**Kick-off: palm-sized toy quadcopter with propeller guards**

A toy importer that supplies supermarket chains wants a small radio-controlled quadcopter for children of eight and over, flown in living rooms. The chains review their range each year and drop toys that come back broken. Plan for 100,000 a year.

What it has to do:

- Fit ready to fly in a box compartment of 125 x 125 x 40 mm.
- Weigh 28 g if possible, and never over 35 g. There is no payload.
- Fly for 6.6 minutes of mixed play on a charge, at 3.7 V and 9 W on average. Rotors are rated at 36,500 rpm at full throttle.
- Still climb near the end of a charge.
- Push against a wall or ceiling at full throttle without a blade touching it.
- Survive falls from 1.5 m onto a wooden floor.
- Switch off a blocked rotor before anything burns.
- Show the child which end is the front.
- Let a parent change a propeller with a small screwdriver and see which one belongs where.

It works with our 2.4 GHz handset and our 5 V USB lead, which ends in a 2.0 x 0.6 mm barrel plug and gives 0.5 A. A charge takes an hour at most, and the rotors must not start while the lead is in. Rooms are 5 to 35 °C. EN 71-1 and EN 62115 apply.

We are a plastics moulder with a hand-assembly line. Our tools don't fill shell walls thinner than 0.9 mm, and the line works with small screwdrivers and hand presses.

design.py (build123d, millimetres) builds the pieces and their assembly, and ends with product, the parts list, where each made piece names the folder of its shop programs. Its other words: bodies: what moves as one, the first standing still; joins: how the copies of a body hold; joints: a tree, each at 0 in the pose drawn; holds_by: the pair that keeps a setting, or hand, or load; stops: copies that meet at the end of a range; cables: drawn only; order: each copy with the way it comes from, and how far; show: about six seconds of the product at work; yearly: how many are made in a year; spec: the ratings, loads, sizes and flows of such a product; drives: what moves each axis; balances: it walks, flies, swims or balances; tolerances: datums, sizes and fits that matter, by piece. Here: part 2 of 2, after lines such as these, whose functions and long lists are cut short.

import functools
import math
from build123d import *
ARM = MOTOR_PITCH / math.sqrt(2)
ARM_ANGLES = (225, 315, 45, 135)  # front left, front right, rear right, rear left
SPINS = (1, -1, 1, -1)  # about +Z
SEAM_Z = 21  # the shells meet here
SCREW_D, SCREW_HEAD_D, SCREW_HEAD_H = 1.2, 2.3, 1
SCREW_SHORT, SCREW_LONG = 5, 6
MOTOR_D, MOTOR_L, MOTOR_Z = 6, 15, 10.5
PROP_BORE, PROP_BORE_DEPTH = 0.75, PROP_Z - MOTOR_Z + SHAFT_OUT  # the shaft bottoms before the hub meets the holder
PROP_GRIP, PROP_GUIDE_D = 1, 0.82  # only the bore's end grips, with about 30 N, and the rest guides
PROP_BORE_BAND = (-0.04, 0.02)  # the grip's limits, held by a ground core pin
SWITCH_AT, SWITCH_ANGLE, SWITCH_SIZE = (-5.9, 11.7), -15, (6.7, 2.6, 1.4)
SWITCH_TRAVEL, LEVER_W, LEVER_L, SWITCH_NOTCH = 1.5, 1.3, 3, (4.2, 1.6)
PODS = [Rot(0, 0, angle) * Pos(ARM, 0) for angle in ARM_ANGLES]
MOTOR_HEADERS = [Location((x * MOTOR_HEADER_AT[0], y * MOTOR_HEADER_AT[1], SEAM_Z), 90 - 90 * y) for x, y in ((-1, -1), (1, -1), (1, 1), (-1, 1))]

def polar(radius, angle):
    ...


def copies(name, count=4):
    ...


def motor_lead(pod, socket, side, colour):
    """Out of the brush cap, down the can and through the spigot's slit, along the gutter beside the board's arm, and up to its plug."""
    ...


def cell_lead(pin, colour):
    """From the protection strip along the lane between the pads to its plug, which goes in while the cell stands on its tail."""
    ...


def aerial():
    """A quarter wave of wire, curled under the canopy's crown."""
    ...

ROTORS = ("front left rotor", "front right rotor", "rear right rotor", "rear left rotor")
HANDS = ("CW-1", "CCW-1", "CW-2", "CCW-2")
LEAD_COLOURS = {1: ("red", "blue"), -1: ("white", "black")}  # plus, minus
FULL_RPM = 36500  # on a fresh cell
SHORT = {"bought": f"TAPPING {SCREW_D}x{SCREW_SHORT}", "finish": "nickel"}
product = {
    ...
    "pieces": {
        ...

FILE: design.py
        "Label": {"bought": "round self-adhesive inspection label", "material": "paper", "finish": "white paper", "grams": 0.005},
        "Body screw": {"bought": f"TAPPING {SCREW_D}x{SCREW_LONG}", "finish": "nickel"},
        "Foot screw": SHORT,
        "Ear screw": SHORT,
        "Rim screw": SHORT,
    },
    "tolerances": {name: {"features": [{"at": [PROP_BORE / 2, 0, PROP_GRIP / 2 - PROP_BORE_DEPTH], "size": list(PROP_BORE_BAND)}]} for name in ("Propeller CW", "Propeller CCW")},
    "bodies": {"frame": ["Canopy-1"], "slider": ["Switch slider-1"],
               **{rotor: [f"Motor shaft {hand}", f"Propeller {hand}"] for rotor, hand in zip(ROTORS, HANDS)}},
    "joins": [
        *[[f"Motor {hand}", "Canopy-1", "press"] for hand in HANDS],
        *[[f"Propeller {hand}", f"Motor shaft {hand}", "press"] for hand in HANDS],
        *[[part, "Control board-1", "solder"] for part in (*copies("Arm LED"), *copies("Motor socket"), "Cell socket-1", "Power switch-1", "Charge socket-1")],
        *[[*pair, "press"] for pair in zip(copies("Motor plug"), copies("Motor socket"))],
        ["Cell plug-1", "Cell socket-1", "press"],
        ["Nose lens-1", "Canopy-1", "press"],
        *[[pad, part, "glue"] for pad in copies("Cell pad", 3) for part in ("Control board-1", "Cell-1")],
        *[[buffer, "Cell-1", "glue"] for buffer in copies("Cell buffer", 2)],
        ["Label-1", "Lower shell-1", "glue"],
    ],
    "joints": [
        *[{"name": rotor, "type": "hinge", "on": "frame", "moves": rotor, "at": [*polar(ARM, angle), MOTOR_Z], "axis": [0, 0, spin]}
          for rotor, angle, spin in zip(ROTORS, ARM_ANGLES, SPINS)],
        {"name": "power switch", "type": "slide", "on": "frame", "moves": "slider", "at": [*SWITCH_AT, SEAM_Z + SWITCH_SIZE[2] / 2], "axis": [*polar(1, SWITCH_ANGLE), 0],
         "range": [0, SWITCH_TRAVEL], "holds_by": ["Switch slider-1", "Power switch-1"]},
    ],
    "stops": [{"joint": "power switch", "at": end, "between": ["Switch slider-1", "Power switch-1"]} for end in (0, SWITCH_TRAVEL)],
    # Worked out for the blades as drawn, with 0.69 mN m an ampere, 1.26 ohm in each motor's circuit and 0.12 ohm in the cell, its protection and its plug.
    # Full throttle gives 64 g of thrust in all on a fresh cell, 57 g at 3.8 V and 52 g at 3.6 V; the cage takes about 8% of that. Hover: 26,700 rpm.
    # The peak is the controller's limit of 1.5 A; without it a blocked motor would take 2.7 A and give 1.8 mN m.
    "drives": [{"joint": rotor, "by": [f"Motor {hand}", f"Motor shaft {hand}"], "rated": 0.00058, "peak": 0.001, "speed": FULL_RPM * 6, "brake": False}
               for rotor, hand in zip(ROTORS, HANDS)],
    "balances": True,
    # VBAT: the cell, 3.7 V, 2 A hovering and 3.4 A at full throttle, by two leads a pole to the socket J1; it feeds the motors and the LEDs.
    # VBUS: 5 V, 0.5 A from the USB lead, by the socket J2 to the charger U5, which fills the cell (a grade for 2C charge) at 0.5 A in about 40 minutes.
    #   U5 charges only while the cell's thermistor, on the middle lead of J1, reads 3 to 44 C, and has a safety timer; the red LEDs glow until it has done.
    #   While the plug is in, J2's break contact keeps the controller asleep, so the motors are locked and no load keeps the charge from ending.
    # VSW: VBAT through the power switch, 30 mA, to the regulator U1.
    # +3V0: from U1, 30 mA, to the controller U2, the radio U3 and the gyro and accelerometer U4.
    # Motors: 0.9 A each, between VBAT and the MOSFETs Q1 to Q4 (5.7 A), by their own leads and plugs to the sockets J4 to J7, on tracks that bear a blocked motor's 2.7 A.
    #   U2 reads a shunt under each MOSFET, holds each motor to 1.5 A and all four to 4 A, and stops them when one stays at its limit for 0.1 s.
    # LEDs: 10 mA each, on the board's arms, switched by Q5. With the switch off, resistors hold all five MOSFETs shut.
    # Aerial: soldered into the board on the bench, with the lamps.
    "cables": [
        *[motor_lead(pod, socket, side, colour) for pod, socket, spin in zip(PODS, MOTOR_HEADERS, SPINS) for side, colour in zip((-1, 1), LEAD_COLOURS[spin])],
        *[cell_lead(pin, colour) for pin, colour in enumerate(("black", "black", "yellow", "red", "red"))],
        aerial(),
    ],
    "order": [
        {"put": ["Canopy-1"]},
        {"put": [f"Motor {part}{hand}" for hand in HANDS for part in ("", "shaft ")], "from": [0, 0, 1], "travel": 20},
        {"group": "electronics", "steps": [
            {"put": ["Control board-1"]},
            {"put": [*copies("Motor socket"), "Cell socket-1", *copies("Arm LED"), "Charge socket-1"], "from": [0, 0, 1], "travel": 5},
            {"put": ["Power switch-1", "Switch slider-1"], "from": [0, 0, 1], "travel": 5}]},
        {"put": ["@electronics"], "from": [0, 0, 1], "travel": 15},
        {"put": ["Nose lens-1"], "from": [0, 0, 1], "travel": 6},
        {"put": [*copies("Motor plug"), "Cell plug-1"], "from": [0, 0, 1], "travel": 5},  # each lead is laid in its slit and gutter as its plug goes in
        {"put": copies("Cell pad", 3), "from": [0, 0, 1], "travel": 6},
        {"group": "battery", "steps": [
            {"put": ["Cell-1"]},
            {"put": ["Cell buffer-1"], "from": [0, -1, 0], "travel": 3},
            {"put": ["Cell buffer-2"], "from": [0, 1, 0], "travel": 3}]},
        {"put": ["@battery"], "from": [0, 0, 1], "travel": 10},
        {"put": ["Lower shell-1"], "from": [0, 0, 1], "travel": 20},
        {"put": copies("Body screw"), "from": [0, 0, 1], "travel": 16},
        {"put": copies("Foot"), "from": [0, 0, 1], "travel": 6},
        {"put": copies("Foot screw"), "from": [0, 0, 1], "travel": 8},
        {"put": copies("Guard"), "from": [0, 0, -1], "travel": 20},
        {"put": copies("Ear screw"), "from": [0, 0, 1], "travel": 16},
        {"put": [f"Propeller {hand}" for hand in HANDS], "from": [0, 0, -1], "travel": 6},
        {"put": ["Cage-1"], "from": [0, 0, -1], "travel": 12},
        {"put": copies("Rim screw", 12), "from": [0, 0, 1], "travel": 12},
        {"put": ["Label-1"], "from": [0, 0, 1], "travel": 5},
    ],
    "show": [
        {"move": {"power switch": SWITCH_TRAVEL}, "seconds": 0.5},
        {"light": True, "seconds": 0.5},
        {"move": dict(zip(ROTORS, (720, 720, 720, 720))), "seconds": 1.5},  # spooling up
        {"move": dict(zip(ROTORS, (2520, 2520, 2520, 2520))), "seconds": 1.5, "steady": True},  # hover
        {"move": dict(zip(ROTORS, (3600, 3600, 3960, 3960))), "seconds": 1, "steady": True},  # pitch: the rear pair runs faster
        {"move": dict(zip(ROTORS, (5040, 4680, 5400, 5040))), "seconds": 1, "steady": True},  # yaw: one diagonal runs faster
    ],
    "spec": {"size": [110, 110, 35], "grams": 28, "volts": 3.7, "watts": 9, "run_hours": 0.11, "use": "toy", "rpm": FULL_RPM},
}
